**Kick-off: polishing head for 200 mm wafers**

Our polisher customers need a head that picks up a silicon wafer, presses it face down on a wet turning pad, keeps it in place and puts it down again. They want flatter wafers, above all near the edge. We plan 400 heads a year.

**Fixed by the polisher**
- Wafer: 200 mm by 0.725 mm.
- Spindle: a flat face at fixed height. Its band clamp grips a 111 mm disc with a 5 mm rim and a 15° tapered back.
- Drive: two 8 mm pins on a 69 mm circle, standing 5 mm proud of our top face.
- Air: four ports on a 51 mm circle, 45° from the pins. Each can be set from 40 kPa of vacuum to 80 kPa. There is no electrical line.

**Targets**
- Even wafer pressure up to 30 kPa, with the outer 10 to 15 mm adjustable on its own.
- At full wafer pressure, at least 300 N on the pad around the wafer.
- Pad friction up to 0.5, including a start on a pad that stands still.
- At least 6 mm of vertical travel, and 0.5° of tilt each way to follow the pad.
- A signal to the polisher that a wafer is held.
- 2,000 wafers between rebuilds. Allow 0.4 µm of wear per wafer on whatever rides on the pad. A rebuild should take an hour on the bench.
- No metal touches the wafer. Silica slurry of pH 3 to 11, pure rinse water, up to 60 °C.
- At most 300 mm across, 105 mm from pad to spindle face, and 10 kg.

**Money and making**
Aim for a works cost of EUR 2,500. We are a precision machine shop. Special tooling may cost EUR 50,000 in all, and two fitters do all the assembly, so pieces should not go together wrongly.

# The design

**What the pad does to the head**

I rate the wafer side at 34 kPa, a little over the brief. On a 200 mm wafer that is 0.034 × 31,400 = 1,070 N, and it pushes the head up as hard as it pushes the wafer down. Something must push down harder, or the ring around the wafer lifts and the wafer slides out.

The spindle keeps its height, so the head needs two bodies: a housing that turns with the spindle, and a carrier that moves down to the pad. Air between them provides the force. With a mean radius of 78.5 mm the chamber has 19,360 mm², so 74 kPa gives 1,430 N. Adding about 70 N of carrier weight, the ring keeps about 430 N. The pad carries about 1,500 N, and at a friction of 0.5 it drags sideways with 750 N. On a still pad the wafer resists turning with 1,070 × 0.5 × 0.067 = 36 N m and the ring with 430 × 0.5 × 0.112 = 24 N m, together 60 N m.

A piston with a sliding seal could close this chamber. Its seal would be 490 mm long, and at only 0.5 N of friction per millimetre that is 245 N, more than half of the ring's load. I choose a rolling diaphragm of 1.5 mm silicone, which has no sliding face.

**Keeping the ring from tipping**

Drag acts at the pad and is held at the pivot, so the pivot's height is a lever. The ring runs from 100.5 to 124 mm radius, and 430 N on it resists about 22 N m before its trailing side lifts. A spherical bearing inside the base would have its centre some 30 mm up: 750 × 0.030 = 22.5 N m, which is too much. A thin steel web can lie much lower. I put its middle 11.3 mm above the pad, and the tipping moment falls to 8.5 N m.

The web is the 0.6 mm floor of a cup in 17-4PH, bought as aged bar so that nothing distorts in heat treatment after turning. A hollow 12 mm rod stands on its hub and slides in the housing. The rod's 76 mm foot has 0.5 mm of room above and below, which stops the tilt at 0.75° and also limits the web's lift.

The rod needs low friction, because friction is taken from the ring's load. If both PTFE-lined bushes sat inside the housing, their centres would be 20 mm apart and far above the web. The reactions at mid stroke would add up to about 4,300 N, or 430 N of friction at 0.1, the whole ring load. So the steel bushing has a nose that reaches 22.5 mm below its seat, into the base. The centres are then 42.5 mm apart, and friction is about 165 N at mid stroke. It is worst at full stroke, about 185 N, because the load is further off and the rod's end has left part of the upper bush. At full stroke the drag bends the rod with 750 × 29.2 mm on a section modulus of 165 mm³, or 133 MPa.

**Turning and stopping**

The plain silicone diaphragm turns the base up to an estimated 2 N m. A fabric ply could carry more, but it adds a lay-up to the moulding. Three 8 mm pins in 10 mm sockets take over after 1° of twist. At 60 N m each takes 333 N, 15.3 mm above the base at full stroke: 5,100 N mm on 50 mm³, or about 100 MPa.

Travel is 7.5 mm. Upward, the base meets the clamp ring under the housing. Downward, two steel blocks on the carrier land on ledges in the housing, so the diaphragm never carries the end load.

**Holding and feeling the wafer**

A rigid plate would print its own errors into the wafer. An EPDM membrane 1.2 mm thick presses evenly, and a partition centred at 88.6 mm radius makes a separate edge zone 11.4 mm wide. Behind it hangs a perforated aluminium plate on a rubber diaphragm, 1 mm clear of the membrane. That 1 mm is also the ring's wear allowance.

For pickup, a bladder pushes the plate's lip down to seal membrane to wafer. Vacuum then draws the membrane into 37 holes of 12 mm, and at 38 kPa these can hold 37 × 113 × 0.038 = 159 N. The ports are now all used: chamber, centre, edge and bladder.

The vacuum level can't show whether a wafer is there, because the membrane closes the circuit either way. A small spring valve can. A held wafer rises with the plate and lifts the valve's stem 1.5 mm, and the shut-off bladder loses pressure into the centre zone. A bare membrane only drapes round the stem, and the spring holds with 12 N.

**Materials, money and 400 heads a year**

The base has about 1.1 litres of metal. In steel it would weigh 9 kg, nearly the whole allowance; in anodised 6061 it weighs 3 kg. The housing is PET, which stands in slurry without a coating, takes up little water and costs far less than PEEK. Its boss comes up through the steel spindle flange and is itself the port face, since a separate insert would need a second set of seals. The screws' full preload would crush PET over time, so steel sleeves 0.1 mm shorter than the plastic limit the squeeze.

Only the wear face and the pocket's wall are PEEK: 4.8 mm thick on the pad side, bonded to an 11 mm backing ring of 316L with 0.2 mm of epoxy. A ring wholly of PEEK would use much more of the dearest material and be far less stiff. The pad face is lapped after bonding, and 18 channels let slurry in.

At this volume nearly everything is turned, then drilled or milled. Grooves suit common cutters, and milled pockets have round corners. The base's air passages are drilled from its rim and plugged. The four rubber pieces are compression moulded, in simpler tools than injection needs. Screws, drive pins, O-rings, lined bushes, elbows, tubes and thread inserts are bought in stock sizes.

**Putting it together**

The fitters press inserts and bushing into the housing, bolt the flange on through the sleeves, and clamp the diaphragm underneath. The base gets its plugs, pins, elbows, valve and bladder, then the flexure with its rod. The tubes are connected, the housing is lowered over rod and pins, and the outer clamp goes on. The plate, membrane and edge ring form one pack, which follows from below, then the bonded ring on twelve M5 screws. Blocks, cover, rim tape and face seals come last. Odd holes in the bolt circles of plate, bladder and both diaphragm clamps, uneven torque pins under the housing, and uneven screws in the edge ring, allow those pieces one position only. The plate within its edge ring must be lined up by eye.

**Check against the brief**

- Wafer: met; the pocket is 201 mm.
- Pickup and release: to be tested. The membrane's stiffness comes off the 159 N, and to let go, air behind the membrane must push the wafer out.
- Pressure: 30 kPa is met, as the ports give up to 80 kPa and the wafer's 940 N of lift stays below the 1,500 N from above. The edge zone is 11.4 mm wide. Evenness is to be tested.
- Load around the wafer: to be tested; 1,430 + 70 − 940 − 185 of bush friction = 375 N at 30 kPa, but friction in the rod seals and torque pins still comes off that.
- Friction of 0.5: the ring should stay down. At 34 kPa and full bush friction it still resists 13 N m against 8.5, but its trailing side is pressed less than its leading side. That leaves about 80 N for friction in the rod seals and torque pins, which must be measured before release.
- Start on a still pad: to be tested. The 100 MPa needs all three pins to share; one alone sees about 300 MPa, and in common stainless steel it would bend. The pins are turned from the rod's aged 17-4PH, whose yield of 1,000 MPa lets one alone hold.
- Travel: met, 7.5 mm with the base level. At 0.5° of tilt about 6.3 mm is left, enough to cover the tolerances. Ledges 0.5 mm shallower in the housing would leave only 5.8 mm.
- Tilt: missed under load. It is 0.75° with the web level, but under drag and pressure the web sags and uses up part of the foot's 0.5 mm, so less than 0.5° is left. Bush friction alone moves the web about 0.25 mm and 0.5° takes 0.33 mm, so the foot needs 0.58 mm of room plus what the rod seals' friction and the sag under pressure add, and the web's stress must be worked out afresh.
- Wafer signal: to be tested. After seal squeeze I expect about 1 mm of opening.
- Life: met for the ring on the given wear, 0.8 mm against 1 mm allowed. It isn't shown for the web, which flexes at every turn and needs a fatigue sum, or for the rubber, which needs a cycling test.
- Rebuild in an hour: to be timed. The cover and twelve screws free the ring, and three more free the plate.
- No metal on the wafer: met; only PEEK and EPDM touch it.
- Slurry and 60 °C: to be tested by soaking. Anodising alone is usually trusted only from about pH 4 to 9, so the base and outer clamp get 0.02 mm of clear parylene over it, at some extra cost. Parylene stands pH 3 to 11 and goes on at room temperature, so the 6061 keeps its strength. Threads and pin holes are masked.
- Size: met; 265 mm across, 94.5 mm from pad to spindle face at full travel.
- Mass: met, 8.5 kg.
- Spindle face, pins and ports: met as given, with a 111 mm disc, 5 mm rim and 15° back, 8 mm pins 5 mm proud on 69 mm, and ports on 51 mm, 45° from the pins.
- No wrong assembly: partly met. On an even bolt circle the outer clamp could go on 30° out, and its blocks would then stop the travel at 4 mm, so one of its screws sits out of step, as on the plate. On even torque pins the housing would fit a third of a turn out, so two pins sit 2° out of step. Turned that way, at least one pin misses its socket by 3 mm, against 1 mm of play. The inner clamp's holes must follow the pins, so two of its screws are out of step as well. The plate can still be turned within its edge ring, but the valve seat then meets the upper clamp and holds the pack about 4 mm off the base. The two air tubes can still be swapped on their barbs, which would send edge air to the bladder; blowing through each port before the housing is lowered shows it. The head also fits the spindle half a turn out, which swaps chamber with centre and edge with bladder. It needs a mark to match one on the spindle, and the polisher's maker must be asked for that.
- Cost and tooling: not costed. The PET housing, thin PEEK face, bought bushes and four simple moulds serve them, but both must be priced against EUR 2,500 and EUR 50,000 before release.

The most delicate fit is the sleeves. With both lengths held within 0.05 mm, the squeeze will mostly lie between 0.03 and 0.17 mm, but the worst pair would leave none. Both lengths must be gauged, and the sleeves picked to leave each housing some squeeze.

The foot's extra room and the mark for the spindle are not in the model that follows, and both hold up the release.

design.py (build123d, millimetres) builds the pieces and their assembly, and ends with product, the parts list, where each made piece names the folder of its shop programs. Its other words: bodies: what moves as one, the first standing still; joins: how the copies of a body hold; joints: a tree, each at 0 in the pose drawn; after: joints that move first; holds_by: the pair that keeps a setting, or hand, or load; flexible: thin and springy; stops: copies that meet at the end of a range; followers: pushed along until they touch; springs: their two ends; order: each copy with the way it comes from, and how far; show: about six seconds of the product at work; stands: false if it is held, hung or bolted down; spins: how it spins; tube: a soft hose that may be pinched shut; flexes: a piece that bends as the hinge; slings: cloth or cord fast to two bodies; bends: pressed aside as the other moves; part_of: the larger machine; in_place: wound, tied or threaded where it sits; carries: the load of its use; yearly: how many are made in a year; spec: the ratings, loads, sizes and flows of such a product; tolerances: datums, sizes and fits that matter, by piece. Part 1 of 2:

FILE: design.py
"""Four-circuit carrier head for chemical mechanical polishing of 200 mm wafers."""
from math import cos, radians, sin

from build123d import *


def polar(r, angle):
    return (r * cos(radians(angle)), r * sin(radians(angle)))


def circle(r, n, start=0):
    return [polar(r, start + 360 * k / n) for k in range(n)]


def keyed_circle(r, n):
    """A bolt circle with one hole 8 degrees out of step, so that its pieces fit one way only."""
    return [polar(r, -8), *circle(r, n)[1:]]


# Threads by size, and the rubber rims with their grooves; blind threads run 3 pitches past the screw, and rubber is drawn unsqueezed
PITCH = {3: 0.5, 4: 0.7, 5: 0.8, 12: 1}
CLEAR = {3: 3.4, 4: 4.5, 5: 5.5}
SINK = {3: 6.8, 4: 9}
INSERT_L, INSERT_SPARE = {3: 6, 4: 8}, 1.5  # thread inserts in the housing
WEB_T, WEB_GAP = 1.2, 1  # EPDM walls, free and in the plate's clamps
ROLL_T, ROLL_GAP = 1.5, 1.2  # rolling diaphragm, free and clamped
BEAD_D, BEAD_W, BEAD_DEPTH = 3, 3.6, 2.4
BEAD_Z = BEAD_DEPTH - BEAD_D / 2
SEAL_DEPTH = 1.2  # seats of the O-rings of 1.5 cord

# Heights above the pad, with the housing down on its stop
WEAR_T, GLUE, BACKING_T, EDGE_T, BASE_T, CLAMP_T, COVER_T = 4.8, 0.2, 11, 5, 24, 16, 6
MEMBRANE_Z, PLATE_T, LOWER_T, UPPER_T = 0.8, 6, 6, 3.5
RING_WEAR = 1  # the ring's life; the plate hangs this far clear of both membrane and bladder
RECESS_DEPTH, INNER_T, NECK_H, FLANGE_T = 5.5, 4, 8, 12
BACKING_Z = WEAR_T + GLUE
EDGE_Z = BACKING_Z + BACKING_T
BASE_Z = EDGE_Z + EDGE_T
CLAMP_Z = BASE_Z + BASE_T
COVER_Z = CLAMP_Z + CLAMP_T
DECK_Z = COVER_Z + COVER_T
FLOOR_Z = CLAMP_Z - RECESS_DEPTH
HOUSING_Z = FLOOR_Z + INNER_T
FLANGE_Z = DECK_Z + NECK_H
TOP_Z = FLANGE_Z + FLANGE_T
MEMBRANE_BACK_Z = MEMBRANE_Z + WEB_T
PLATE_Z = MEMBRANE_BACK_Z + RING_WEAR
LOWER_Z = PLATE_Z + PLATE_T
UPPER_Z = LOWER_Z + LOWER_T
STACK_Z = UPPER_Z + UPPER_T
BLADDER_Z = STACK_Z + RING_WEAR
STROKE, TILT, PLATE_DROP, VALVE_LIFT = 7.5, 0.75, RING_WEAR + 0.5, 2.5
PLATE_RISE = BASE_Z - STACK_Z

# Spindle face
FLANGE_R, BOSS_R, NOTCH_R, BOSS_CORNER, BOSS_PLAY, BOSS_CHAMFER = 55.5, 35.2, 10, 2.2, 0.1, 0.4
NECK_R, FLANGE_RIM, FLANGE_TAPER = 49.5, 5, 1.6  # a 15 degree back for the spindle's band clamp
PIN_D, PIN_HOLE, PIN_L, PIN_PROUD = 8, 7.98, 14, 5
PIN_PILOT, PIN_UNREAMED, PIN_VENT = 7.75, 0.5, 3  # the pins are pressed down to the floor of their holes
PINS = circle(34.5, 2, 90)
PORT_R, PORT_D, SLOT_ANGLE, SLOT_W, SLOT_DEPTH, MOUTH_R = 25.5, 5, 45, 2.8, 2, 6.1
PORT_DEPTH, PORT_THREAD, LONG_FITTING_L = 18, 12.4, 10
EDGE_ANGLE, BLADDER_ANGLE = SLOT_ANGLE + 90, SLOT_ANGLE + 270  # cross passages, half a turn from their ports
CENTRE_PORT, BLADDER_PORT, RING_PORT, EDGE_PORT = circle(PORT_R, 4, SLOT_ANGLE)
PORTS = [EDGE_PORT, RING_PORT, BLADDER_PORT]
FACE_CORD, FACE_GROOVE_W, FACE_GROOVE_DEPTH, PORT_SEAL_R, CENTRE_SEAL_R = 2.5, 3.1, 1.9, 6.4, 13.9
PICK_D = 4  # notches for lifting the seals out
PICKS = [tuple(Vector(p) + polar(PORT_SEAL_R, SLOT_ANGLE))[:2] for p in (CENTRE_PORT, *PORTS)]
FLANGE_SCREWS, FLANGE_THREAD = circle(42, 6), 8.4

# Housing, bushing and gimbal
HOUSING_R, RELIEF_R, RELIEF_W, RELIEF_ARC, RELIEF_DEPTH = 74.5, 70, 10, 43, 3.5
HOLLOW_R, HOLLOW_H = 53, 6  # room for the tubes
HOUSING_DECK, HOUSING_SHOULDER, HOUSING_H = DECK_Z - HOUSING_Z, FLANGE_Z - HOUSING_Z, TOP_Z - HOUSING_Z
WASHER_D, WASHER_BORE, WASHER_SEAT, SCREW_SEAL_D = 15, 15.5, 13.5, 11.8
SLEEVE_SHORT = 0.1  # the washers squeeze the housing this far before the sleeves bear; it is drawn unsqueezed
SLEEVE_D, SLEEVE_HOLE, SLEEVE_L = 8, 8.2, HOUSING_SHOULDER - WASHER_SEAT - SLEEVE_SHORT
# Uneven, so that inner clamp and housing fit one way only; alike on both sides of the X axis, about which the clamp is turned over
INNER_SCREWS = [polar(61, side * a) for side in (1, -1) for a in (15, 45, 75, 105, 135, 170)]
TORQUE_PINS, TORQUE_PIN_L, TORQUE_PIN_SUNK = [polar(60, a) for a in (0, 118, 242)], 30, 11
SOCKET_D, SOCKET_DEPTH, SOCKET_PASS = 10, 16, 10.5  # the torque pins bear after 1 degree of twist, and leave the gimbal free
BUSH_R, BUSH_L, BUSH_NOSE, BUSH_PRESS, BUSH_END_PLAY, BORE_R = 10, 32, 22.5, 0.08, 0.5, 6.1
BUSH_FLANGE_R, BUSH_FLANGE_T, BUSH_SCREW_R, BUSH_SCREW_HOLE = 19, 4, 15, 3.8
BUSH_SCREWS, JACK_HOLES = circle(BUSH_SCREW_R, 3), circle(BUSH_SCREW_R, 3, 60)
LINER_BORE, LINER_D, LINER_L = 12, 14, 12
ROD_SEALS, ROD_GROOVE_R, BUSH_SEAL, BUSH_GROOVE_R, GLAND_W = (11, 16), 7.65, 5, 8.4, 2.8
ROD_R, ROD_BORE, ROD_SUNK, ROD_CHAMFER = (LINER_BORE - 0.03) / 2, 3.5, 3, 0.4  # ground to f7
ROD_FOOT_BORE, ROD_STEP = 4.5, 35
FOOT_R, FOOT_T, HUB_R, HUB_SEAL_R, SPIGOT_R, SPIGOT_L = 38, 4, 12.5, 5.8, 4, 5
ROD_SCREWS, HUB_THREAD = circle(9.5, 4), 5.5
FLEXURE_Z, FLEXURE_R, FLEXURE_T, FLEXURE_WEB, WELL_R, CUP_R, REGISTER_H = 11, 50, 6, 0.6, 36, 41, 2.5
FLEXURE_SCREWS, FLEXURE_THREAD = circle(45.5, 6), 8.1
FLEXURE_SEAL_R, FLEXURE_SEAL_DEPTH, WEB_ROOT = 40.5, 1.55, 1
FLEXURE_H = BASE_Z + REGISTER_H - FLEXURE_Z
PIVOT_Z = FLEXURE_Z + FLEXURE_WEB / 2
FOOT_PLAY = round(FOOT_R * sin(radians(TILT)), 2)  # above and below the rod's foot; it limits the web's tilt and its lift
HUB_H = FLEXURE_H - FOOT_PLAY - FOOT_T
ROD_Z = FLEXURE_Z + HUB_H
ROD_L = TOP_Z - ROD_SUNK - ROD_Z
CEILING_Z = HOUSING_Z + HOLLOW_H

# Outer clamp, stop blocks and cover
LIP_R, SCALLOP_R, SCALLOPS = 78, 55.5, circle(32, 2, 90)
CHAMBER_R, CLAMP_R, HOOD_R, HOOD_H, LIP_T, BLOCK_SEAT_W = 82.5, 110, 86, 4, 2, 56
VENT_W, VENT_DEPTH = 8, 1  # air passes under the inner clamp when it is down
CLAMP_SCREWS, CLAMP_SEAT, CLAMP_THREAD, HEAD_BORE = keyed_circle(97, 12), 5.5, 8.6, 8.3
INNER_BEAD_R, OUTER_BEAD_R, FOLD_TOP = 68.5, 88.5, 8.5
NOSE_R, CREST_R, BLOCK_R, BLOCK_ARC, BLOCK_PROUD, NOSE_CHAMFER = 71, 79.3, 86.3, 30, 8, 2.5
RISER_R, BLOCK_FOOT_R, BLOCK_FOOT_T, ARCH_H, BLOCK_PLAY = 77, 106, 6, 8, 0.3
BLOCK_Z = COVER_Z - BLOCK_FOOT_T
BLOCK_H, NOSE_H = DECK_Z + BLOCK_PROUD - BLOCK_Z, DECK_Z - RELIEF_DEPTH + STROKE - BLOCK_Z
COVER_R, COVER_BORE_R, SHOULDER_R, COVER_NOTCH_R, COVER_NOTCH_ARC, COVER_SCREW_R = 126, 81, 15, 88, 32, 95.5
COVER_PLAY, COVER_SEAT = 0.3, 1.8
SKIRT_H = CLAMP_T - COVER_PLAY
COVER_SCREWS = circle(COVER_SCREW_R, 2, 90)
BLOCK_SCREWS = [polar(COVER_SCREW_R, side + a) for side in (90, 270) for a in (-9, 9)]
TAPE_R, TAPE_T = 105, 0.2

# Base, bladder and air lines
BASE_R = 132.5
RIM_DROP, RIM_CHAMFER, RIM_PLAY, REGISTER_PLAY = 12, 3, 0.1, 0.05  # the rim centres the rings and seals on the backing ring
BASE_BORE_R, DRAIN_D, DRAIN_L = 13.5, 3, 10
GUTTER_R, GUTTER_DEPTH = 67, 3.5  # under vacuum the fold turns down into it, clear of the lift stop
CHANNEL_R, CHANNEL_H = (69, 93.5), 9
BLADDER_R, BLADDER_W, BLADDER_GAP, RIB_W, BLADDER_CLAMP_T = 79, 17, 0.95, 8, 7.5
BLADDER_BEAD_D, BLADDER_BEAD_W, BLADDER_BEAD_DEPTH = 2.5, 3.2, 1.9
BLADDER_BEAD_R = [BLADDER_R + side * (RIB_W + BLADDER_BEAD_W) / 2 for side in (-1, 1)]
BLADDER_SCREWS, BLADDER_THREAD = keyed_circle(78, 12), 5.5
AIR_D, PASSAGE_H, INLET_R, EDGE_FEED_R, FEED_SEAL_D, FEED_DEPTH = 2.5, 12, 40, 103.5, 6.2, 12.6
PASSAGE_L = BASE_R - INLET_R + 3
BLADDER_FEED, EDGE_FEED = polar(BLADDER_R, BLADDER_ANGLE), polar(EDGE_FEED_R, EDGE_ANGLE)
INLETS = circle(INLET_R, 2, EDGE_ANGLE)
FITTING_L, FITTING_THREAD, PLUG_THREAD, PLUG_SUNK, PLUG_BORE = 5, 7.4, 9.4, 6.5, 10.5
ELBOW_W, ELBOW_H, BARB_L, TUBE_D, TUBE_BORE = 7, 9, 7, 4, 2.5
TUBE_H = (CEILING_Z - FLOOR_Z) / 2

# Sensing valve
VALVE_R, VALVE_THREAD, VALVE_POCKET, VALVE_SEAL_D = 58.5, 10.5, 12, 14.6
VALVE = polar(VALVE_R, BLADDER_ANGLE)
SEAT_R, SEAT_FLATS, SEAT_HEAD, SEAT_FLAT_H, SEAT_L, SEAT_NECK = 8, 13, 8, 3, 9, 2
SEAT_BORE_R, SEAT_NECK_R, SEAT_HOLE_R, SEAT_FLOOR = 4.25, 5.25, 2.25, 4
STEM_R, STEM_NECK_R, POPPET_R, POPPET_T, POPPET_GAP, STEM_Z = 2, 1.75, 4, 1, 1.8, 4
POPPET_H = BASE_Z - SEAT_FLOOR + POPPET_GAP - STEM_Z
STEM_L = BASE_Z + VALVE_POCKET - VALVE_LIFT - STEM_Z
SPRING_Z = STEM_Z + POPPET_H + POPPET_T
SPRING_D, SPRING_WIRE, SPRING_COILS, SPRING_FREE = 6, 0.7, 8, 20  # 12 N fitted; the bare membrane pushes 4 N
SPRING_L = BASE_Z + VALVE_POCKET - SPRING_Z

# Wafer backing
WAFER_R, PLATE_R, PLATE_LIP_W, PLATE_LIP_H, PLATE_BEAD_R = 100, 88, 3, 0.3, 79
DISH_R, DISH_DEPTH = 48, 1.5  # room for the flexure
SUCTION_D = 12
SUCTION_HOLES = [p for k in (1, 2, 3) for p in circle(VALVE_R * k / 3, 6 * k, BLADDER_ANGLE)]
PLATE_CLAMP_R, STOP_RIM_R, STOP_RIM_T = (68, 84), 92.5, 2
FREE_FLAP_R, FREE_FLAP_H, PLATE_PLAY = 82, 1.3, 0.3  # room for the partition to rise past the plate
KEY_R, KEY_D = 57, 2 * SEAT_R + 2  # the upper clamp's bore, and its notch round the valve seat
PLATE_SCREWS = keyed_circle(73.5, 12)
BLEED_W, BLEED_ANGLE = 2, 15  # centre zone air passes under the bladder
HANGER_BEAD_R, MEMBRANE_BEAD_R = (79, 97.5), 111
FLAP_GAP = 1.6  # the membrane's rim is held by its bead, and its flap is free to flex
LEDGE_R, LEDGE_T, EDGE_BORE_R, EDGE_WALL_R = 90, 2.5, 93.5, 97.5

# Retaining ring; its bore is a wafer pocket 200
POCKET_R, RING_R, STEP_R, STEP_Z, FLAP_R = 100.5, 124, 104, 10, 107
RING_SCREW_R, RING_THREAD, RING_SEAT, RING_HEAD_BORE = 118, 7.4, 15, 10
RING_SCREWS = circle(RING_SCREW_R, 12)
EDGE_SCREWS, EDGE_THREAD = [polar(RING_SCREW_R, a) for a in (40, 165, 290)], 6.5  # uneven, so that the edge ring fits one way only
RING_SEAL_H, RING_GROOVE_R = 7, 122.55
SLURRY_N, SLURRY_W, SLURRY_DEPTH, SLURRY_OFFSET = 18, 4, 2.5, 50


def bent_line(corners, close=False):
    """A line through (r, z) corners; a third number is that corner's radius."""
    radii = [c[2] if len(c) > 2 else 0 for c in corners]
    return FilletPolyline(*[c[:2] for c in corners], radius=radii if close else radii[1:-1], close=close)


def turned(corners, mode=Mode.ADD):
    with BuildSketch(Plane.XZ) as section:
        with BuildLine():
            bent_line(corners, close=True)
        make_face()
    revolve(section.sketch, Axis.Z, mode=mode)


def wall(line, thickness):
    """The section of a rubber wall about its middle line."""
    with BuildSketch() as section:
        with BuildLine():
            bent_line(line)
            offset(amount=thickness / 2)
        make_face()
    return section.sketch


def moulded(walls, beads, bead_d=BEAD_D):
    with BuildSketch(Plane.XZ) as section:
        add(walls)
        for bead in beads:
            with Locations(bead):
                Circle(bead_d / 2)
    revolve(section.sketch, Axis.Z)


def groove(r, width, z, depth):
    turned([(r - width / 2, z), (r + width / 2, z), (r + width / 2, z + depth), (r - width / 2, z + depth)], Mode.SUBTRACT)


def pocket(sketch, z, depth):
    extrude(Pos(Z=z) * sketch, depth, dir=(0, 0, 1), mode=Mode.SUBTRACT)


def holes(points, d, z, depth):
    """Holes from height z: upward, or downward if the depth is negative."""
    with Locations(*[(*p, z + depth / 2) for p in points]):
        Cylinder(d / 2, abs(depth), mode=Mode.SUBTRACT)


def tapped(points, size, z, depth):
    holes(points, size, z, depth)
    holes(points, size - PITCH[size], z, depth + 2 * PITCH[size] * depth / abs(depth))


def insert_holes(points, size, z):
    holes(points, size + 1, z, INSERT_L[size] + INSERT_SPARE)


def pin_holes(points, z, depth):
    holes(points, PIN_HOLE, z, PIN_UNREAMED - depth)
    holes(points, PIN_PILOT, z, -depth)


def countersunk(points, size, z, flip=False):
    with Locations(*[Location((*p, z), (180 * flip, 0, 0)) for p in points]):
        CounterSinkHole(CLEAR[size] / 2, SINK[size] / 2, counter_sink_angle=90)


def sector(r, arc):
    with BuildSketch() as wedge:
        Circle(r)
        Polygon((0, 0), polar(2 * r, 90 - arc / 2), polar(2 * r, 90 + arc / 2), align=None, mode=Mode.INTERSECT)
    return wedge.sketch


def boss_outline(play=0):
    with BuildSketch() as boss:
        Circle(BOSS_R + play)
        with Locations(*PINS):
            Circle(NOTCH_R - play, mode=Mode.SUBTRACT)
        fillet([v for v in boss.vertices() if abs(v.X) < NOTCH_R], BOSS_CORNER + play)
    return boss.sketch


def teardrop(grow=0):
    big, small = CENTRE_SEAL_R + grow, PORT_SEAL_R + grow
    along = (big - small) / PORT_R
    across = (1 - along**2) ** 0.5
    with BuildSketch(Plane.XY.rotated((0, 0, SLOT_ANGLE))) as drop:
        with BuildLine():
            back = ThreePointArc((big * along, big * across), (-big, 0), (big * along, -big * across))
            tip = ThreePointArc((PORT_R + small * along, -small * across), (PORT_R + small, 0), (PORT_R + small * along, small * across))
            Line(back @ 1, tip @ 0)
            Line(tip @ 1, back @ 0)
        make_face()
    return drop.sketch


def air_slot():
    with BuildSketch() as slot:
        SlotCenterPoint(polar(PORT_R / 2, SLOT_ANGLE), CENTRE_PORT, SLOT_W)
    return slot.sketch


def reliefs():
    with BuildSketch() as both:
        for side in (90, 270):
            SlotArc(Edge.make_circle(RELIEF_R + RELIEF_W / 2, start_angle=side - RELIEF_ARC / 2, end_angle=side + RELIEF_ARC / 2), RELIEF_W)
    return both.sketch


def cover_notch():
    with BuildSketch() as notch:
        add(sector(COVER_NOTCH_R, COVER_NOTCH_ARC))
        Circle(NOSE_R, mode=Mode.SUBTRACT)
        fillet(notch.vertices(), 1.6)
    return notch.sketch


def block_outline():
    with BuildSketch() as plan:
        add(sector(BLOCK_FOOT_R, BLOCK_ARC))
        Circle(NOSE_R, mode=Mode.SUBTRACT)
        chamfer(plan.vertices(), NOSE_CHAMFER)
    return plan.sketch


def block_seat():
    with BuildSketch() as seat:
        add(sector(BLOCK_FOOT_R, BLOCK_ARC))
        Circle(NOSE_R, mode=Mode.SUBTRACT)
        fillet(seat.vertices(), NOSE_CHAMFER)
        offset(amount=BLOCK_PLAY)
    return seat.sketch


FLANGE = [(20, 0), (NECK_R, 0), (NECK_R, FLANGE_T - FLANGE_RIM - FLANGE_TAPER, 1), (FLANGE_R, FLANGE_T - FLANGE_RIM, 0.5),
          (FLANGE_R, FLANGE_T, 0.5), (20, FLANGE_T)]


def make_spindle_flange():
    # Mates with the polisher's own spindle face; its two lobes carry the pins and drive the housing's notched boss.
    with BuildPart() as flange:
        turned(FLANGE)
        pocket(boss_outline(BOSS_PLAY), 0, FLANGE_T)
        chamfer(flange.faces().sort_by(Axis.Z)[-1].inner_wires()[0].edges(), BOSS_CHAMFER)
        pin_holes(PINS, FLANGE_T, PIN_L - PIN_PROUD)
        holes(PINS, PIN_VENT, 0, FLANGE_T)
        tapped(FLANGE_SCREWS, 5, 0, FLANGE_THREAD)
    return flange.part


BUSH_ROOF = HOLLOW_H + BUSH_L + BUSH_END_PLAY
HOUSING = [(HOLLOW_R, 0), (INNER_BEAD_R, 0), (INNER_BEAD_R, ROLL_GAP), (HOUSING_R, ROLL_GAP, 1), (HOUSING_R, HOUSING_DECK, 0.5),
           (NECK_R, HOUSING_DECK, 2), (NECK_R, HOUSING_SHOULDER), (BOSS_R, HOUSING_SHOULDER), (BOSS_R, HOUSING_H),
           (MOUTH_R, HOUSING_H, 0.8), (MOUTH_R, BUSH_ROOF), (BUSH_R, BUSH_ROOF), (BUSH_R, HOLLOW_H + 1.5),
           (BUSH_R + 0.6, HOLLOW_H), (HOLLOW_R, HOLLOW_H, 1)]


def make_housing():
    # Turns with the spindle. Its boss is the port face, and its two ledges catch the stop blocks.
    with BuildPart() as housing:
        turned(HOUSING)
        pocket(Face(Wire.make_circle(NECK_R)) - boss_outline(), HOUSING_H, -FLANGE_T)
        pocket(reliefs(), HOUSING_DECK, -RELIEF_DEPTH)
        with BuildSketch(mode=Mode.PRIVATE) as grooves:
            add(teardrop(FACE_GROOVE_W / 2))
            add(teardrop(-FACE_GROOVE_W / 2), mode=Mode.SUBTRACT)
            with Locations(*PORTS):
                Circle(PORT_SEAL_R + FACE_GROOVE_W / 2)
                Circle(PORT_SEAL_R - FACE_GROOVE_W / 2, mode=Mode.SUBTRACT)
            with Locations(*PICKS):
                Circle(PICK_D / 2)
        pocket(grooves.sketch, HOUSING_H, -FACE_GROOVE_DEPTH)
        pocket(air_slot(), HOUSING_H, -SLOT_DEPTH)
        holes(PORTS, PORT_D, HOUSING_H, -PORT_DEPTH)
        holes(PORTS, 5 - PITCH[5], 0, HOUSING_H)
        holes([EDGE_PORT, BLADDER_PORT], 5, HOLLOW_H, PORT_THREAD)
        holes(FLANGE_SCREWS, SLEEVE_HOLE, 0, HOUSING_SHOULDER)
        holes(FLANGE_SCREWS, WASHER_BORE, 0, WASHER_SEAT)
        holes(FLANGE_SCREWS, SCREW_SEAL_D, HOUSING_SHOULDER, -SEAL_DEPTH)
        holes(TORQUE_PINS, SOCKET_D, 0, SOCKET_DEPTH)
        insert_holes(INNER_SCREWS, 4, 0)
        insert_holes(BUSH_SCREWS, 3, HOLLOW_H)
        groove(INNER_BEAD_R, BEAD_W, 0, BEAD_DEPTH)
    return housing.part


SCREW_SLEEVE = [(CLEAR[5] / 2, 0), (SLEEVE_D / 2, 0), (SLEEVE_D / 2, SLEEVE_L), (CLEAR[5] / 2, SLEEVE_L)]


def make_screw_sleeve():
    # Limits a flange screw's squeeze on the plastic housing, and takes the rest of its preload
    with BuildPart() as sleeve:
        turned(SCREW_SLEEVE)
    return sleeve.part


BUSH_OUTER_R, LINER_R = BUSH_R + BUSH_PRESS / 2, LINER_D / 2
BUSHING = [(LINER_R + 0.35, -BUSH_NOSE), (BUSH_R, -BUSH_NOSE), (BUSH_R, -BUSH_FLANGE_T, 1), (BUSH_FLANGE_R, -BUSH_FLANGE_T), (BUSH_FLANGE_R, 0),
           (BUSH_OUTER_R, 0, 0.5), (BUSH_OUTER_R, BUSH_L - 1.5), (BUSH_R - 0.6, BUSH_L), (LINER_R + 0.35, BUSH_L), (LINER_R, BUSH_L - 1),
           (LINER_R, BUSH_L - LINER_L), (BORE_R, BUSH_L - LINER_L), (BORE_R, LINER_L - BUSH_NOSE), (LINER_R, LINER_L - BUSH_NOSE), (LINER_R, 1 - BUSH_NOSE)]


def make_bushing():
    # Seals the rod, and guides it in two PTFE-lined bushes, the lower close to the flexure; its own screws jack it out
    with BuildPart() as bushing:
        turned(BUSHING)
        for z in ROD_SEALS:
            holes([(0, 0)], 2 * ROD_GROOVE_R, z - GLAND_W / 2, GLAND_W)
        groove(BUSH_R, 2 * (BUSH_R - BUSH_GROOVE_R), BUSH_SEAL - GLAND_W / 2, GLAND_W)
        holes(BUSH_SCREWS, BUSH_SCREW_HOLE, 0, -BUSH_FLANGE_T)
        holes(JACK_HOLES, 3, 0, -BUSH_FLANGE_T)
    return bushing.part


ROD = [(ROD_FOOT_BORE / 2, -SPIGOT_L), (SPIGOT_R - 0.02, -SPIGOT_L, 0.5), (SPIGOT_R - 0.02, 0),
       (FOOT_R, 0), (FOOT_R, FOOT_T), (ROD_R, FOOT_T, 0.5), (ROD_R, ROD_L - 1.2),
       (ROD_R - ROD_CHAMFER, ROD_L), (ROD_BORE / 2 + ROD_CHAMFER, ROD_L), (ROD_BORE / 2, ROD_L - ROD_CHAMFER),
       (ROD_BORE / 2, ROD_STEP), (ROD_FOOT_BORE / 2, ROD_STEP)]


def make_gimbal_rod():
    # Slides in the bushing, and leads air to the wafer's centre zone; its foot stops between the flexure's ledge and the base.
    with BuildPart() as rod:
        turned(ROD)
        holes(ROD_SCREWS, CLEAR[3], 0, FOOT_T)
    return rod.part


FOOT_LEDGE_H = HUB_H - FOOT_PLAY
FLEXURE = [(SPIGOT_R, 0, 0.5), (CUP_R, 0, 0.5), (CUP_R, FLEXURE_H - FLEXURE_T, 0.5), (FLEXURE_R, FLEXURE_H - FLEXURE_T), (FLEXURE_R, FLEXURE_H, 0.6),
           (FOOT_R + FOOT_PLAY, FLEXURE_H), (FOOT_R + FOOT_PLAY, HUB_H), (HUB_SEAL_R, HUB_H), (HUB_SEAL_R, HUB_H - SEAL_DEPTH), (SPIGOT_R, HUB_H - SEAL_DEPTH)]
WELL = [(HUB_R, HUB_H), (HUB_R, FLEXURE_WEB, WEB_ROOT), (WELL_R, FLEXURE_WEB, WEB_ROOT), (WELL_R, FOOT_LEDGE_H),
        (FOOT_R + FOOT_PLAY, FOOT_LEDGE_H), (FOOT_R + FOOT_PLAY, HUB_H)]


def make_flexure():
    # Its thin web lets the base tilt, and lies low so that the pad's drag tips the ring little
    with BuildPart() as flexure:
        turned(FLEXURE)
        turned(WELL, Mode.SUBTRACT)
        holes(FLEXURE_SCREWS, CLEAR[4], FLEXURE_H, -FLEXURE_T)
        tapped(ROD_SCREWS, 3, HUB_H, -HUB_THREAD)
    return flexure.part


BASE_FLOOR, RIM_BORE_R, DRAIN_H = BASE_T - RECESS_DEPTH, RING_R + RIM_PLAY, RING_SEAT + 1
GUTTER_H = BASE_FLOOR - GUTTER_DEPTH
BASE = [(RIM_BORE_R, 1.5 - RIM_DROP), (RIM_BORE_R + 0.6, -RIM_DROP), (BASE_R - RIM_CHAMFER, -RIM_DROP), (BASE_R, RIM_CHAMFER - RIM_DROP),
        (BASE_R, BASE_T, 1.5), (OUTER_BEAD_R, BASE_T), (OUTER_BEAD_R, BASE_T - ROLL_GAP), (CHAMBER_R, BASE_T - ROLL_GAP, 1), (CHAMBER_R, BASE_FLOOR),
        (BASE_BORE_R, BASE_FLOOR), (BASE_BORE_R, REGISTER_H), (FLEXURE_R + REGISTER_PLAY, REGISTER_H), (FLEXURE_R + REGISTER_PLAY, 0), (RIM_BORE_R, 0)]


def make_base():
    # Floor of the loading chamber, with cross passages to the bladder and the edge zone.
    with BuildPart() as base:
        turned(BASE)
        groove(sum(CHANNEL_R) / 2, CHANNEL_R[1] - CHANNEL_R[0], 0, CHANNEL_H)
        groove((GUTTER_R + CHAMBER_R) / 2, CHAMBER_R - GUTTER_R, BASE_FLOOR, -GUTTER_DEPTH)
        groove(OUTER_BEAD_R, BEAD_W, BASE_T, -BEAD_DEPTH)
        groove(FLEXURE_SEAL_R, GLAND_W, REGISTER_H, FLEXURE_SEAL_DEPTH)
        holes(RING_SCREWS, CLEAR[5], 0, BASE_T)
        holes(RING_SCREWS, RING_HEAD_BORE, RING_SEAT, BASE_T)
        with PolarLocations(BASE_R, len(RING_SCREWS)), Locations(Pos(Z=DRAIN_H) * Rot(Y=90)):  # rinse water spins out of the counterbores
            Hole(DRAIN_D / 2, DRAIN_L)
        countersunk(BLADDER_SCREWS, 3, GUTTER_H)
        pin_holes(TORQUE_PINS, BASE_FLOOR, TORQUE_PIN_SUNK)
        tapped(EDGE_SCREWS, 3, 0, EDGE_THREAD)
        tapped(CLAMP_SCREWS, 4, BASE_T, -CLAMP_THREAD)
        tapped(FLEXURE_SCREWS, 4, REGISTER_H, FLEXURE_THREAD)
        tapped(INLETS, 5, BASE_FLOOR, -FITTING_THREAD)
        holes([VALVE], VALVE_SEAL_D, 0, SEAL_DEPTH)
        holes([VALVE], 12, 0, VALVE_THREAD)
        holes([VALVE], 12 - PITCH[12], 0, VALVE_POCKET)
        holes([BLADDER_FEED, EDGE_FEED], AIR_D, 0, FEED_DEPTH)
        holes([EDGE_FEED], FEED_SEAL_D, 0, SEAL_DEPTH)
        with Locations(*[Rot(Z=a) * Pos(BASE_R, 0, PASSAGE_H) * Rot(Y=90) for a in (EDGE_ANGLE, BLADDER_ANGLE)]):  # cross passages
            CounterBoreHole(5 / 2, PLUG_BORE / 2, PLUG_SUNK, PLUG_SUNK + PLUG_THREAD)
            CounterBoreHole(AIR_D / 2, (5 - PITCH[5]) / 2, PLUG_SUNK + PLUG_THREAD + 2 * PITCH[5], PASSAGE_L)
    return base.part


ROLLING_DIAPHRAGM = [(INNER_BEAD_R, HOUSING_Z - CLAMP_Z + ROLL_GAP / 2), (HOUSING_R + ROLL_T / 2, HOUSING_Z - CLAMP_Z + ROLL_GAP / 2, 1.7),
                     (HOUSING_R + ROLL_T / 2, FOLD_TOP, 3.2), (CHAMBER_R - ROLL_T / 2, FOLD_TOP, 3.2),
                     (CHAMBER_R - ROLL_T / 2, -ROLL_GAP / 2, 1.7), (OUTER_BEAD_R, -ROLL_GAP / 2)]
ROLLING_BEADS = [(INNER_BEAD_R, HOUSING_Z - CLAMP_Z + BEAD_Z), (OUTER_BEAD_R, -BEAD_Z)]


def make_rolling_diaphragm():
    # Seals the loading chamber, which gives 1430 N at 0.74 bar; it turns the base up to 2 N m, and the torque pins take the rest.
    with BuildPart() as diaphragm:
        moulded(wall(ROLLING_DIAPHRAGM, ROLL_T), ROLLING_BEADS)
    return diaphragm.part


INNER_CLAMP = [(HOLLOW_R, 0), (HOUSING_R, 0, 1), (HOUSING_R, INNER_T), (HOLLOW_R, INNER_T)]


def make_inner_clamp():
    # Clamps the rolling diaphragm to the housing, and stops the base's lift
    with BuildPart() as clamp:
        turned(INNER_CLAMP)
        countersunk(INNER_SCREWS, 4, INNER_T)
        holes(TORQUE_PINS, SOCKET_PASS, 0, INNER_T)
        with Locations((0, 0, INNER_T)):
            Box(VENT_W, 3 * HOUSING_R, 2 * VENT_DEPTH, mode=Mode.SUBTRACT)
    return clamp.part


OUTER_CLAMP = [(CHAMBER_R, 0, 1), (CLAMP_R, 0), (CLAMP_R, CLAMP_T, 1), (HOOD_R, CLAMP_T, 0.5), (HOOD_R, CLAMP_T + HOOD_H, 0.5),
               (LIP_R, CLAMP_T + HOOD_H, 1), (LIP_R, CLAMP_T + HOOD_H - LIP_T, 0.5), (CHAMBER_R, CLAMP_T + HOOD_H - LIP_T, 0.5)]


def make_outer_clamp():
    # Clamps the rolling diaphragm to the base; its lip shields the fold from slurry.
    with BuildPart() as clamp:
        turned(OUTER_CLAMP)
        with BuildSketch(Plane.XY.offset(CLAMP_T)):
            Rectangle(BLOCK_SEAT_W, 3 * CLAMP_R)
        extrude(amount=HOOD_H, mode=Mode.SUBTRACT)
        for side in (0, 180):
            pocket(Rot(Z=side) * block_seat(), CLAMP_T, -BLOCK_FOOT_T)
        holes(SCALLOPS, 2 * SCALLOP_R, CLAMP_T, HOOD_H)
        holes(CLAMP_SCREWS, CLEAR[4], 0, CLAMP_T)
        holes(CLAMP_SCREWS, HEAD_BORE, CLAMP_SEAT, CLAMP_T)
        holes(BLOCK_SCREWS, 4, 0, CLAMP_T)
    return clamp.part


def make_stop_block():
    # Lands on the housing's ledge at the end of the stroke
    with BuildPart() as block:
        extrude(block_outline(), BLOCK_H)
        turned([(CHAMBER_R, 0), (CLAMP_R, 0), (CLAMP_R, BLOCK_FOOT_T), (BLOCK_R, BLOCK_FOOT_T), (BLOCK_R, BLOCK_H - BLOCK_R + CREST_R),
                (CREST_R, BLOCK_H), (RELIEF_R, BLOCK_H), (RELIEF_R, NOSE_H), (RISER_R, NOSE_H), (RISER_R, ARCH_H), (CHAMBER_R, ARCH_H)], Mode.INTERSECT)
        countersunk(BLOCK_SCREWS[:2], 4, BLOCK_FOOT_T)
        holes(COVER_SCREWS[:1], 4, 0, BLOCK_FOOT_T)
    return block.part


COVER = [(CLAMP_R + COVER_PLAY, -SKIRT_H, 1), (COVER_R, -SKIRT_H), (COVER_R, COVER_T, SHOULDER_R), (COVER_BORE_R, COVER_T, 0.5),
         (COVER_BORE_R, HOOD_H + COVER_PLAY), (HOOD_R + COVER_PLAY, HOOD_H + COVER_PLAY, 0.5), (HOOD_R + COVER_PLAY, 0, 0.5), (CLAMP_R + COVER_PLAY, 0, 0.5)]


def make_cover():
    with BuildPart() as cover:
        turned(COVER)
        for side in (0, 180):
            pocket(Rot(Z=side) * cover_notch(), 0, COVER_T)
        holes(COVER_SCREWS, CLEAR[4], 0, COVER_T)
        holes(COVER_SCREWS, HEAD_BORE, COVER_SEAT, COVER_T)
    return cover.part


def make_rim_tape():
    with BuildPart() as tape:
        turned([(COVER_R, -CLAMP_T), (COVER_R + TAPE_T, -CLAMP_T), (COVER_R + TAPE_T, COVER_T + TAPE_T, SHOULDER_R + TAPE_T),
                (TAPE_R, COVER_T + TAPE_T), (TAPE_R, COVER_T), (COVER_R, COVER_T, SHOULDER_R)])
    return tape.part


BLADDER_H = BASE_Z + CHANNEL_H - BLADDER_GAP / 2 - BLADDER_Z
BLADDER_HALF = [((RIB_W + BLADDER_BEAD_W) / 2, BLADDER_H), ((BLADDER_W + WEB_T) / 2, BLADDER_H, 1.4), ((BLADDER_W + WEB_T) / 2, WEB_T / 2, 2)]
BLADDER = [(BLADDER_R - r, *c) for r, *c in BLADDER_HALF] + [(BLADDER_R + r, *c) for r, *c in BLADDER_HALF[::-1]]
BLADDER_BEADS = [(r, BASE_Z + CHANNEL_H - BLADDER_BEAD_DEPTH + BLADDER_BEAD_D / 2 - BLADDER_Z) for r in BLADDER_BEAD_R]


def make_bladder():
    # Inflated, its flat floor swells 3 mm and presses the plate's lip down for pickup
    with BuildPart() as bladder:
        moulded(wall(BLADDER, WEB_T), BLADDER_BEADS, BLADDER_BEAD_D)
    return bladder.part


CLAMP_HALF = [(BLADDER_W / 2, 0, 1), (BLADDER_W / 2, BLADDER_CLAMP_T - BLADDER_GAP, 0.8), (RIB_W / 2, BLADDER_CLAMP_T - BLADDER_GAP), (RIB_W / 2, BLADDER_CLAMP_T)]
BLADDER_CLAMP = [(BLADDER_R + r, *c) for r, *c in CLAMP_HALF] + [(BLADDER_R - r, *c) for r, *c in CLAMP_HALF[::-1]]


def make_bladder_clamp():
    # Lies in the bladder, and pinches both its beads against the base
    with BuildPart() as clamp:
        turned(BLADDER_CLAMP)
        for r in BLADDER_BEAD_R:
            groove(r, BLADDER_BEAD_W, BLADDER_CLAMP_T, -BLADDER_BEAD_DEPTH)
        tapped(BLADDER_SCREWS, 3, BLADDER_CLAMP_T, -BLADDER_THREAD)
        holes([BLADDER_FEED], AIR_D, 0, BLADDER_CLAMP_T)
        holes([BLADDER_FEED], FEED_SEAL_D, BLADDER_CLAMP_T, -SEAL_DEPTH)
    return clamp.part


VALVE_SEAT = [(SEAT_HOLE_R, -SEAT_HEAD), (SEAT_R, -SEAT_HEAD, 0.5), (SEAT_R, 0), (6, 0), (6, SEAT_L - 0.7), (5.3, SEAT_L), (SEAT_BORE_R, SEAT_L),
              (SEAT_BORE_R, -SEAT_FLOOR), (SEAT_HOLE_R, -SEAT_FLOOR)]  # thread M12 x 1


def make_valve_seat():
    # Holds the wafer sensing valve in the base
    with BuildPart() as seat:
        turned(VALVE_SEAT)
        groove(SEAT_R, 2 * (SEAT_R - SEAT_NECK_R), 0, SEAT_NECK)
        with Locations(*[(*p, -SEAT_HEAD) for p in circle(SEAT_FLATS, 2)]):
            Box(SEAT_FLATS, 2 * SEAT_R, 2 * SEAT_FLAT_H, mode=Mode.SUBTRACT)
    return seat.part


VALVE_STEM = [(0, 0), (STEM_R, 0, 0.6), (STEM_R, POPPET_H), (POPPET_R, POPPET_H), (POPPET_R, POPPET_H + POPPET_T), (STEM_R, POPPET_H + POPPET_T),
              (STEM_R, STEM_L), (0, STEM_L)]


def make_valve_stem():
    # A wafer held against the raised plate lifts it 1.5 mm, which vents the bladder into the centre zone
    with BuildPart() as stem:
        turned(VALVE_STEM)
        groove(STEM_R, 2 * (STEM_R - STEM_NECK_R), POPPET_H, -POPPET_GAP)
    return stem.part


def make_valve_spring():
    with BuildPart() as spring:
        with BuildSketch():
            Circle(SPRING_D / 2)
            Circle(SPRING_D / 2 - SPRING_WIRE, mode=Mode.SUBTRACT)
        extrude(amount=SPRING_L)
    return spring.part


SUPPORT_PLATE = [(PLATE_R - PLATE_LIP_W, 0), (PLATE_R - PLATE_PLAY, 0, 1), (PLATE_R - PLATE_PLAY, PLATE_T - WEB_GAP, 1),
                 (PLATE_BEAD_R, PLATE_T - WEB_GAP), (PLATE_BEAD_R, PLATE_T), (DISH_R, PLATE_T), (DISH_R, PLATE_T - DISH_DEPTH, 0.5),
                 (SUCTION_D / 2, PLATE_T - DISH_DEPTH), (SUCTION_D / 2, PLATE_LIP_H, 0.5), (PLATE_R - PLATE_LIP_W - 2, PLATE_LIP_H)]


def make_support_plate():
    # Under vacuum the membrane forms a suction cup in each hole
    with BuildPart() as plate:
        turned(SUPPORT_PLATE)
        groove(PLATE_BEAD_R, BEAD_W, PLATE_T, -BEAD_DEPTH)
        holes(SUCTION_HOLES, SUCTION_D, 0, PLATE_T)
        holes(PLATE_SCREWS, 3, 0, PLATE_T)
    return plate.part


LOWER_CLAMP = [(PLATE_CLAMP_R[0], 0), (FREE_FLAP_R, 0, 0.6), (FREE_FLAP_R, FREE_FLAP_H, 0.5), (STOP_RIM_R, FREE_FLAP_H),
               (STOP_RIM_R, FREE_FLAP_H + STOP_RIM_T, 0.5), (PLATE_CLAMP_R[1], FREE_FLAP_H + STOP_RIM_T, 0.5),
               (PLATE_CLAMP_R[1], LOWER_T - WEB_GAP, 0.8), (HANGER_BEAD_R[0], LOWER_T - WEB_GAP), (HANGER_BEAD_R[0], LOWER_T), (PLATE_CLAMP_R[0], LOWER_T)]


def make_lower_clamp():
    # Clamps the membrane's partition; its rim is the plate's down stop
    with BuildPart() as clamp:
        turned(LOWER_CLAMP)
        groove(HANGER_BEAD_R[0], BEAD_W, LOWER_T, -BEAD_DEPTH)
        holes(PLATE_SCREWS, CLEAR[3], 0, LOWER_T)
    return clamp.part


UPPER_CLAMP = [(KEY_R, 0), (PLATE_CLAMP_R[1], 0, 1), (PLATE_CLAMP_R[1], UPPER_T, 0.6), (KEY_R, UPPER_T)]


def make_upper_clamp():
    # Clamps the plate diaphragm, takes the bladder's push and is the plate's up stop; its notch keeps a suction hole under the valve
    with BuildPart() as clamp:
        turned(UPPER_CLAMP)
        countersunk(PLATE_SCREWS, 3, UPPER_T)
        holes([VALVE], KEY_D, 0, UPPER_T)
        with Locations((0, 0, UPPER_T)):
            Box(3 * PLATE_R, BLEED_W, 2 * VENT_DEPTH, rotation=(0, 0, BLEED_ANGLE), mode=Mode.SUBTRACT)
    return clamp.part


PLATE_DIAPHRAGM = [(HANGER_BEAD_R[0], -WEB_GAP / 2), (PLATE_R + WEB_T / 2, -WEB_GAP / 2, 2.5), (PLATE_R + WEB_T / 2, BASE_Z - UPPER_Z - WEB_GAP / 2, 2.5),
                   (HANGER_BEAD_R[1], BASE_Z - UPPER_Z - WEB_GAP / 2)]  # folds over the partition, so that zone pressures hardly load the plate
HANGER_BEADS = [(HANGER_BEAD_R[0], -BEAD_Z), (HANGER_BEAD_R[1], BASE_Z - UPPER_Z - BEAD_Z)]


def make_plate_diaphragm():
    # Carries the plate, and parts the centre zone from the edge zone
    with BuildPart() as diaphragm:
        moulded(wall(PLATE_DIAPHRAGM, WEB_T), HANGER_BEADS)
    return diaphragm.part


FLAP_H, RIM_H, PARTITION_H = STEP_Z + WEB_T - MEMBRANE_BACK_Z, EDGE_Z - MEMBRANE_BACK_Z, LOWER_Z - MEMBRANE_BACK_Z
MEMBRANE = [(WAFER_R - WEB_T / 2, -WEB_T / 2), (WAFER_R - WEB_T / 2, FLAP_H, 1.5), (FLAP_R - 1, FLAP_H, 1.5),
            (FLAP_R - 1, RIM_H - FLAP_GAP / 2, 1.5), (MEMBRANE_BEAD_R, RIM_H - FLAP_GAP / 2)]
PARTITION = [(PLATE_R + WEB_T / 2, -WEB_T / 4), (PLATE_R + WEB_T / 2, PARTITION_H - WEB_GAP / 2, 1.5), (PLATE_BEAD_R, PARTITION_H - WEB_GAP / 2)]
MEMBRANE_BEADS = [(PLATE_BEAD_R, PARTITION_H - BEAD_Z), (MEMBRANE_BEAD_R, RIM_H - FLAP_GAP + BEAD_Z)]


def make_wafer_membrane():
    # Floor of the wafer pocket 200: presses the wafer in two zones
    with BuildPart() as membrane:
        with BuildSketch(mode=Mode.PRIVATE) as walls:
            Rectangle(WAFER_R - WEB_T / 2, WEB_T, align=(Align.MIN, Align.MAX))
            add([wall(MEMBRANE, WEB_T), wall(PARTITION, WEB_T)])
            fillet([v for v in walls.vertices() if abs(v.Y) < 0.01 and v.X > 1], 0.5)
        moulded(walls.sketch, MEMBRANE_BEADS)
    return membrane.part


LEDGE_H = LOWER_Z + FREE_FLAP_H - PLATE_DROP - EDGE_Z
EDGE_RING = [(LEDGE_R, LEDGE_H - LEDGE_T, 1), (EDGE_WALL_R, LEDGE_H - LEDGE_T, 1), (EDGE_WALL_R, 0, 1), (RING_R, 0), (RING_R, EDGE_T, 0.6),
             (HANGER_BEAD_R[1], EDGE_T), (HANGER_BEAD_R[1], EDGE_T - WEB_GAP), (EDGE_BORE_R, EDGE_T - WEB_GAP, 0.8), (EDGE_BORE_R, LEDGE_H, 0.5),
             (LEDGE_R, LEDGE_H)]


def make_edge_ring():
    # Holds two rubber rims, feeds the edge zone and catches the plate
    with BuildPart() as ring:
        turned(EDGE_RING)
        groove(HANGER_BEAD_R[1], BEAD_W, EDGE_T, -BEAD_DEPTH)
        groove(MEMBRANE_BEAD_R, BEAD_W, 0, BEAD_DEPTH - FLAP_GAP)
        holes(RING_SCREWS, CLEAR[5], 0, EDGE_T)
        holes([EDGE_FEED], AIR_D, 0, EDGE_T)
        countersunk(EDGE_SCREWS, 3, 0, flip=True)
    return ring.part


BACKING_RING = [(STEP_R + GLUE, 0, 0.6), (RING_R, 0), (RING_R, BACKING_T, 0.5), (MEMBRANE_BEAD_R + BEAD_W / 2, BACKING_T),
                (MEMBRANE_BEAD_R + BEAD_W / 2, BACKING_T - FLAP_GAP), (FLAP_R, BACKING_T - FLAP_GAP, 0.8), (FLAP_R, STEP_Z - BACKING_Z, 1),
                (STEP_R + GLUE, STEP_Z - BACKING_Z)]


def make_backing_ring():
    # Keeps the wear ring flat, and takes the ring screws
    with BuildPart() as ring:
        turned(BACKING_RING)
        groove(RING_R, 2 * (RING_R - RING_GROOVE_R), RING_SEAL_H - GLAND_W / 2, GLAND_W)
        tapped(RING_SCREWS, 5, BACKING_T, -RING_THREAD)
    return ring.part


WEAR_RING = [(POCKET_R, 0), (RING_R, 0, 1), (RING_R, WEAR_T), (FLAP_R + 1, WEAR_T), (FLAP_R, BACKING_Z), (STEP_R, BACKING_Z),
             (STEP_R, STEP_Z), (POCKET_R, STEP_Z, 0.5)]  # the land beside the step sets the glue line


def make_wear_ring():
    # Runs on the pad round the wafer, and is lapped flat after bonding; its channels let slurry in
    with BuildPart() as ring:
        turned(WEAR_RING)
        with BuildSketch(*[Plane.YZ.rotated((0, 0, 360 * k / SLURRY_N)) for k in range(SLURRY_N)]):
            with Locations((SLURRY_OFFSET, 0)):
                SlotOverall(2 * SLURRY_DEPTH, SLURRY_W, rotation=90)
        extrude(amount=RING_R, mode=Mode.SUBTRACT)
    return ring.part


def make_centre_seal():
    with BuildPart() as seal:
        path = teardrop(-0.4).wire()  # stretched round the groove's inner wall
        with BuildSketch(Plane(path @ 0, z_dir=path % 0)):
            Circle(FACE_CORD / 2)
        sweep(path=path)
    return seal.part


def make_air_tube():
    start, end = ELBOW_W / 2 + 0.5, ELBOW_W / 2 + BARB_L + 1
    with BuildPart() as tube:
        with BuildLine():
            leg = Line((PORT_R, start), (PORT_R, end))
            bow = JernArc(leg @ 1, leg % 1, (PORT_R + INLET_R) / 2, 180)
            Line(bow @ 1, (-INLET_R, start))
        with BuildSketch(Plane(leg @ 0, z_dir=leg % 0)):
            Circle(TUBE_D / 2)
            Circle(TUBE_BORE / 2, mode=Mode.SUBTRACT)
        sweep()
    return tube.part

def make_elbow(thread):
    # Its stud, sealing washer and swivelling body are drawn as one
    with BuildPart() as elbow:
        Box(ELBOW_W, ELBOW_W, ELBOW_H, align=(Align.CENTER, Align.CENTER, Align.MIN))
        Cylinder(5 / 2, thread, align=(Align.CENTER, Align.CENTER, Align.MAX))
        with Locations(Pos(0, (ELBOW_W + BARB_L) / 2, TUBE_H) * Rot(X=-90)):
            Cone(TUBE_BORE / 2 + 0.2, TUBE_BORE / 2, BARB_L)
            Cylinder(0.9, ELBOW_W + BARB_L, mode=Mode.SUBTRACT)
        holes([(0, 0)], AIR_D, -thread, thread + TUBE_H + 1.2)
    return elbow.part


def make_screw(size, length, sunk=False):
    head_d, head_h, key = {3: (5.5, 3, 2.5), 4: (7, 4, 3), 5: (8.5, 5, 4)}[size]
    top = [(size / 2, -0.62 * size), (1.12 * size, 0), (0, 0)] if sunk else [(size / 2, 0), (head_d / 2, 0), (head_d / 2, head_h, 0.4), (0, head_h)]
    with BuildPart() as screw:
        turned([(0, -length), (0.4 * size, -length), (size / 2, 0.1 * size - length), *top])
        with BuildSketch(Plane.XY.offset(top[-1][1])):
            RegularPolygon((key - 0.5 * sunk) / 2, 6, major_radius=False)
        extrude(amount=-0.55 * head_h, mode=Mode.SUBTRACT)
    return screw.part


def make_washer(d):
    with BuildPart() as washer:
        turned([(2.65, 0), (d / 2, 0), (d / 2, 1), (2.65, 1)])
    return washer.part


def make_pin(length):
    with BuildPart() as pin:
        Cylinder(PIN_D / 2 + 0.005, length, align=(Align.CENTER, Align.CENTER, Align.MIN))  # m6, in a hole reamed undersize
        chamfer(pin.edges().filter_by(GeomType.CIRCLE), 0.8)
    return pin.part


def make_torque_pin():
    # Turns the base when the pad drags; of aged steel, so that one pin alone can hold
    return make_pin(TORQUE_PIN_L)


def make_insert(size):
    with BuildPart() as insert:
        Cylinder((size + 1) / 2, INSERT_L[size], align=(Align.CENTER, Align.CENTER, Align.MAX))
        Hole(size / 2)
    return insert.part


def make_rod_liner():
    # Its butt joint is left out
    with BuildPart() as liner:
        turned([(LINER_BORE / 2, 0), (LINER_R - 0.2, 0), (LINER_R, 0.6), (LINER_R, LINER_L - 0.6), (LINER_R - 0.2, LINER_L), (LINER_BORE / 2, LINER_L)])
    return liner.part


def make_o_ring(bore, cord):
    with BuildPart() as ring:
        Torus((bore + cord) / 2, cord / 2)
    return ring.part


def at(points, z, piece, flip=False):
    return [Location((*p, z), (180 * flip, 0, 0)) * piece for p in points]


if __name__ == "__main__":
    block, tube, feed_seal = make_stop_block(), make_air_tube(), make_o_ring(3, 1.5)
    lines = [Rot(Z=EDGE_ANGLE), Rot(Z=BLADDER_ANGLE)]
    mouths = [line * Pos(BASE_R - PLUG_SUNK, 0, BASE_Z + PASSAGE_H) * Rot(Y=90) for line in lines]
    assembly = Compound(children=[
        Pos(Z=BASE_Z) * make_base(),  # Base-1
        Pos(Z=0) * make_wear_ring(),  # Wear ring-1
        Pos(Z=BACKING_Z) * make_backing_ring(),  # Backing ring-1
        Pos(Z=BACKING_Z + RING_SEAL_H) * make_o_ring(245, 2),  # Ring seal-1
        Pos(Z=EDGE_Z) * make_edge_ring(),  # Edge ring-1
        *at(EDGE_SCREWS, EDGE_Z, make_screw(3, 10, sunk=True), flip=True),  # Edge screw
        *at(RING_SCREWS, BASE_Z + RING_SEAT, make_screw(5, 25)),  # Ring screw
        Pos(Z=MEMBRANE_BACK_Z) * make_wafer_membrane(),  # Wafer membrane-1
        Pos(Z=PLATE_Z) * make_support_plate(),  # Support plate-1
        Pos(Z=LOWER_Z) * make_lower_clamp(),  # Lower clamp-1
        Pos(Z=UPPER_Z) * make_plate_diaphragm(),  # Plate diaphragm-1
        Pos(Z=UPPER_Z) * make_upper_clamp(),  # Upper clamp-1
        *at(PLATE_SCREWS, STACK_Z, make_screw(3, 14, sunk=True)),  # Plate screw
        Pos(Z=BLADDER_Z) * make_bladder(),  # Bladder-1
        Pos(Z=BASE_Z + CHANNEL_H - BLADDER_CLAMP_T) * make_bladder_clamp(),  # Bladder clamp-1
        *at(BLADDER_SCREWS, BASE_Z + GUTTER_H, make_screw(3, 10, sunk=True)),  # Bladder screw
        Pos(*BLADDER_FEED, BASE_Z + CHANNEL_H - SEAL_DEPTH / 2) * feed_seal,  # Feed seal-1
        Pos(*EDGE_FEED, BASE_Z + SEAL_DEPTH / 2) * feed_seal,  # Feed seal-2
        Pos(*VALVE, BASE_Z) * make_valve_seat(),  # Valve seat-1
        Pos(*VALVE, BASE_Z + SEAL_DEPTH / 2) * make_o_ring(11.5, 1.5),  # Seat seal-1
        Pos(*VALVE, STEM_Z) * make_valve_stem(),  # Valve stem-1
        Pos(*VALVE, BASE_Z - SEAT_FLOOR + POPPET_GAP / 2) * make_o_ring(3.5, 2),  # Stem seal-1
        Pos(*VALVE, SPRING_Z) * make_valve_spring(),  # Valve spring-1
        *[mouth * make_washer(10) for mouth in mouths],  # Plug washer
        *[mouth * Pos(Z=1) * make_screw(5, 8) for mouth in mouths],  # Plug
        *[line * Pos(-INLET_R, 0, FLOOR_Z) * make_elbow(FITTING_L) for line in lines],  # Base elbow
        *[line * Pos(PORT_R, 0, CEILING_Z) * Rot(Y=180) * make_elbow(LONG_FITTING_L) for line in lines],  # Housing elbow
        *[line * Pos(Z=FLOOR_Z + TUBE_H) * tube for line in lines],  # Air tube
        Pos(Z=FLEXURE_Z) * make_flexure(),  # Flexure-1
        Pos(Z=BASE_Z + REGISTER_H + FLEXURE_SEAL_DEPTH / 2) * make_o_ring(79, 2),  # Flexure seal-1
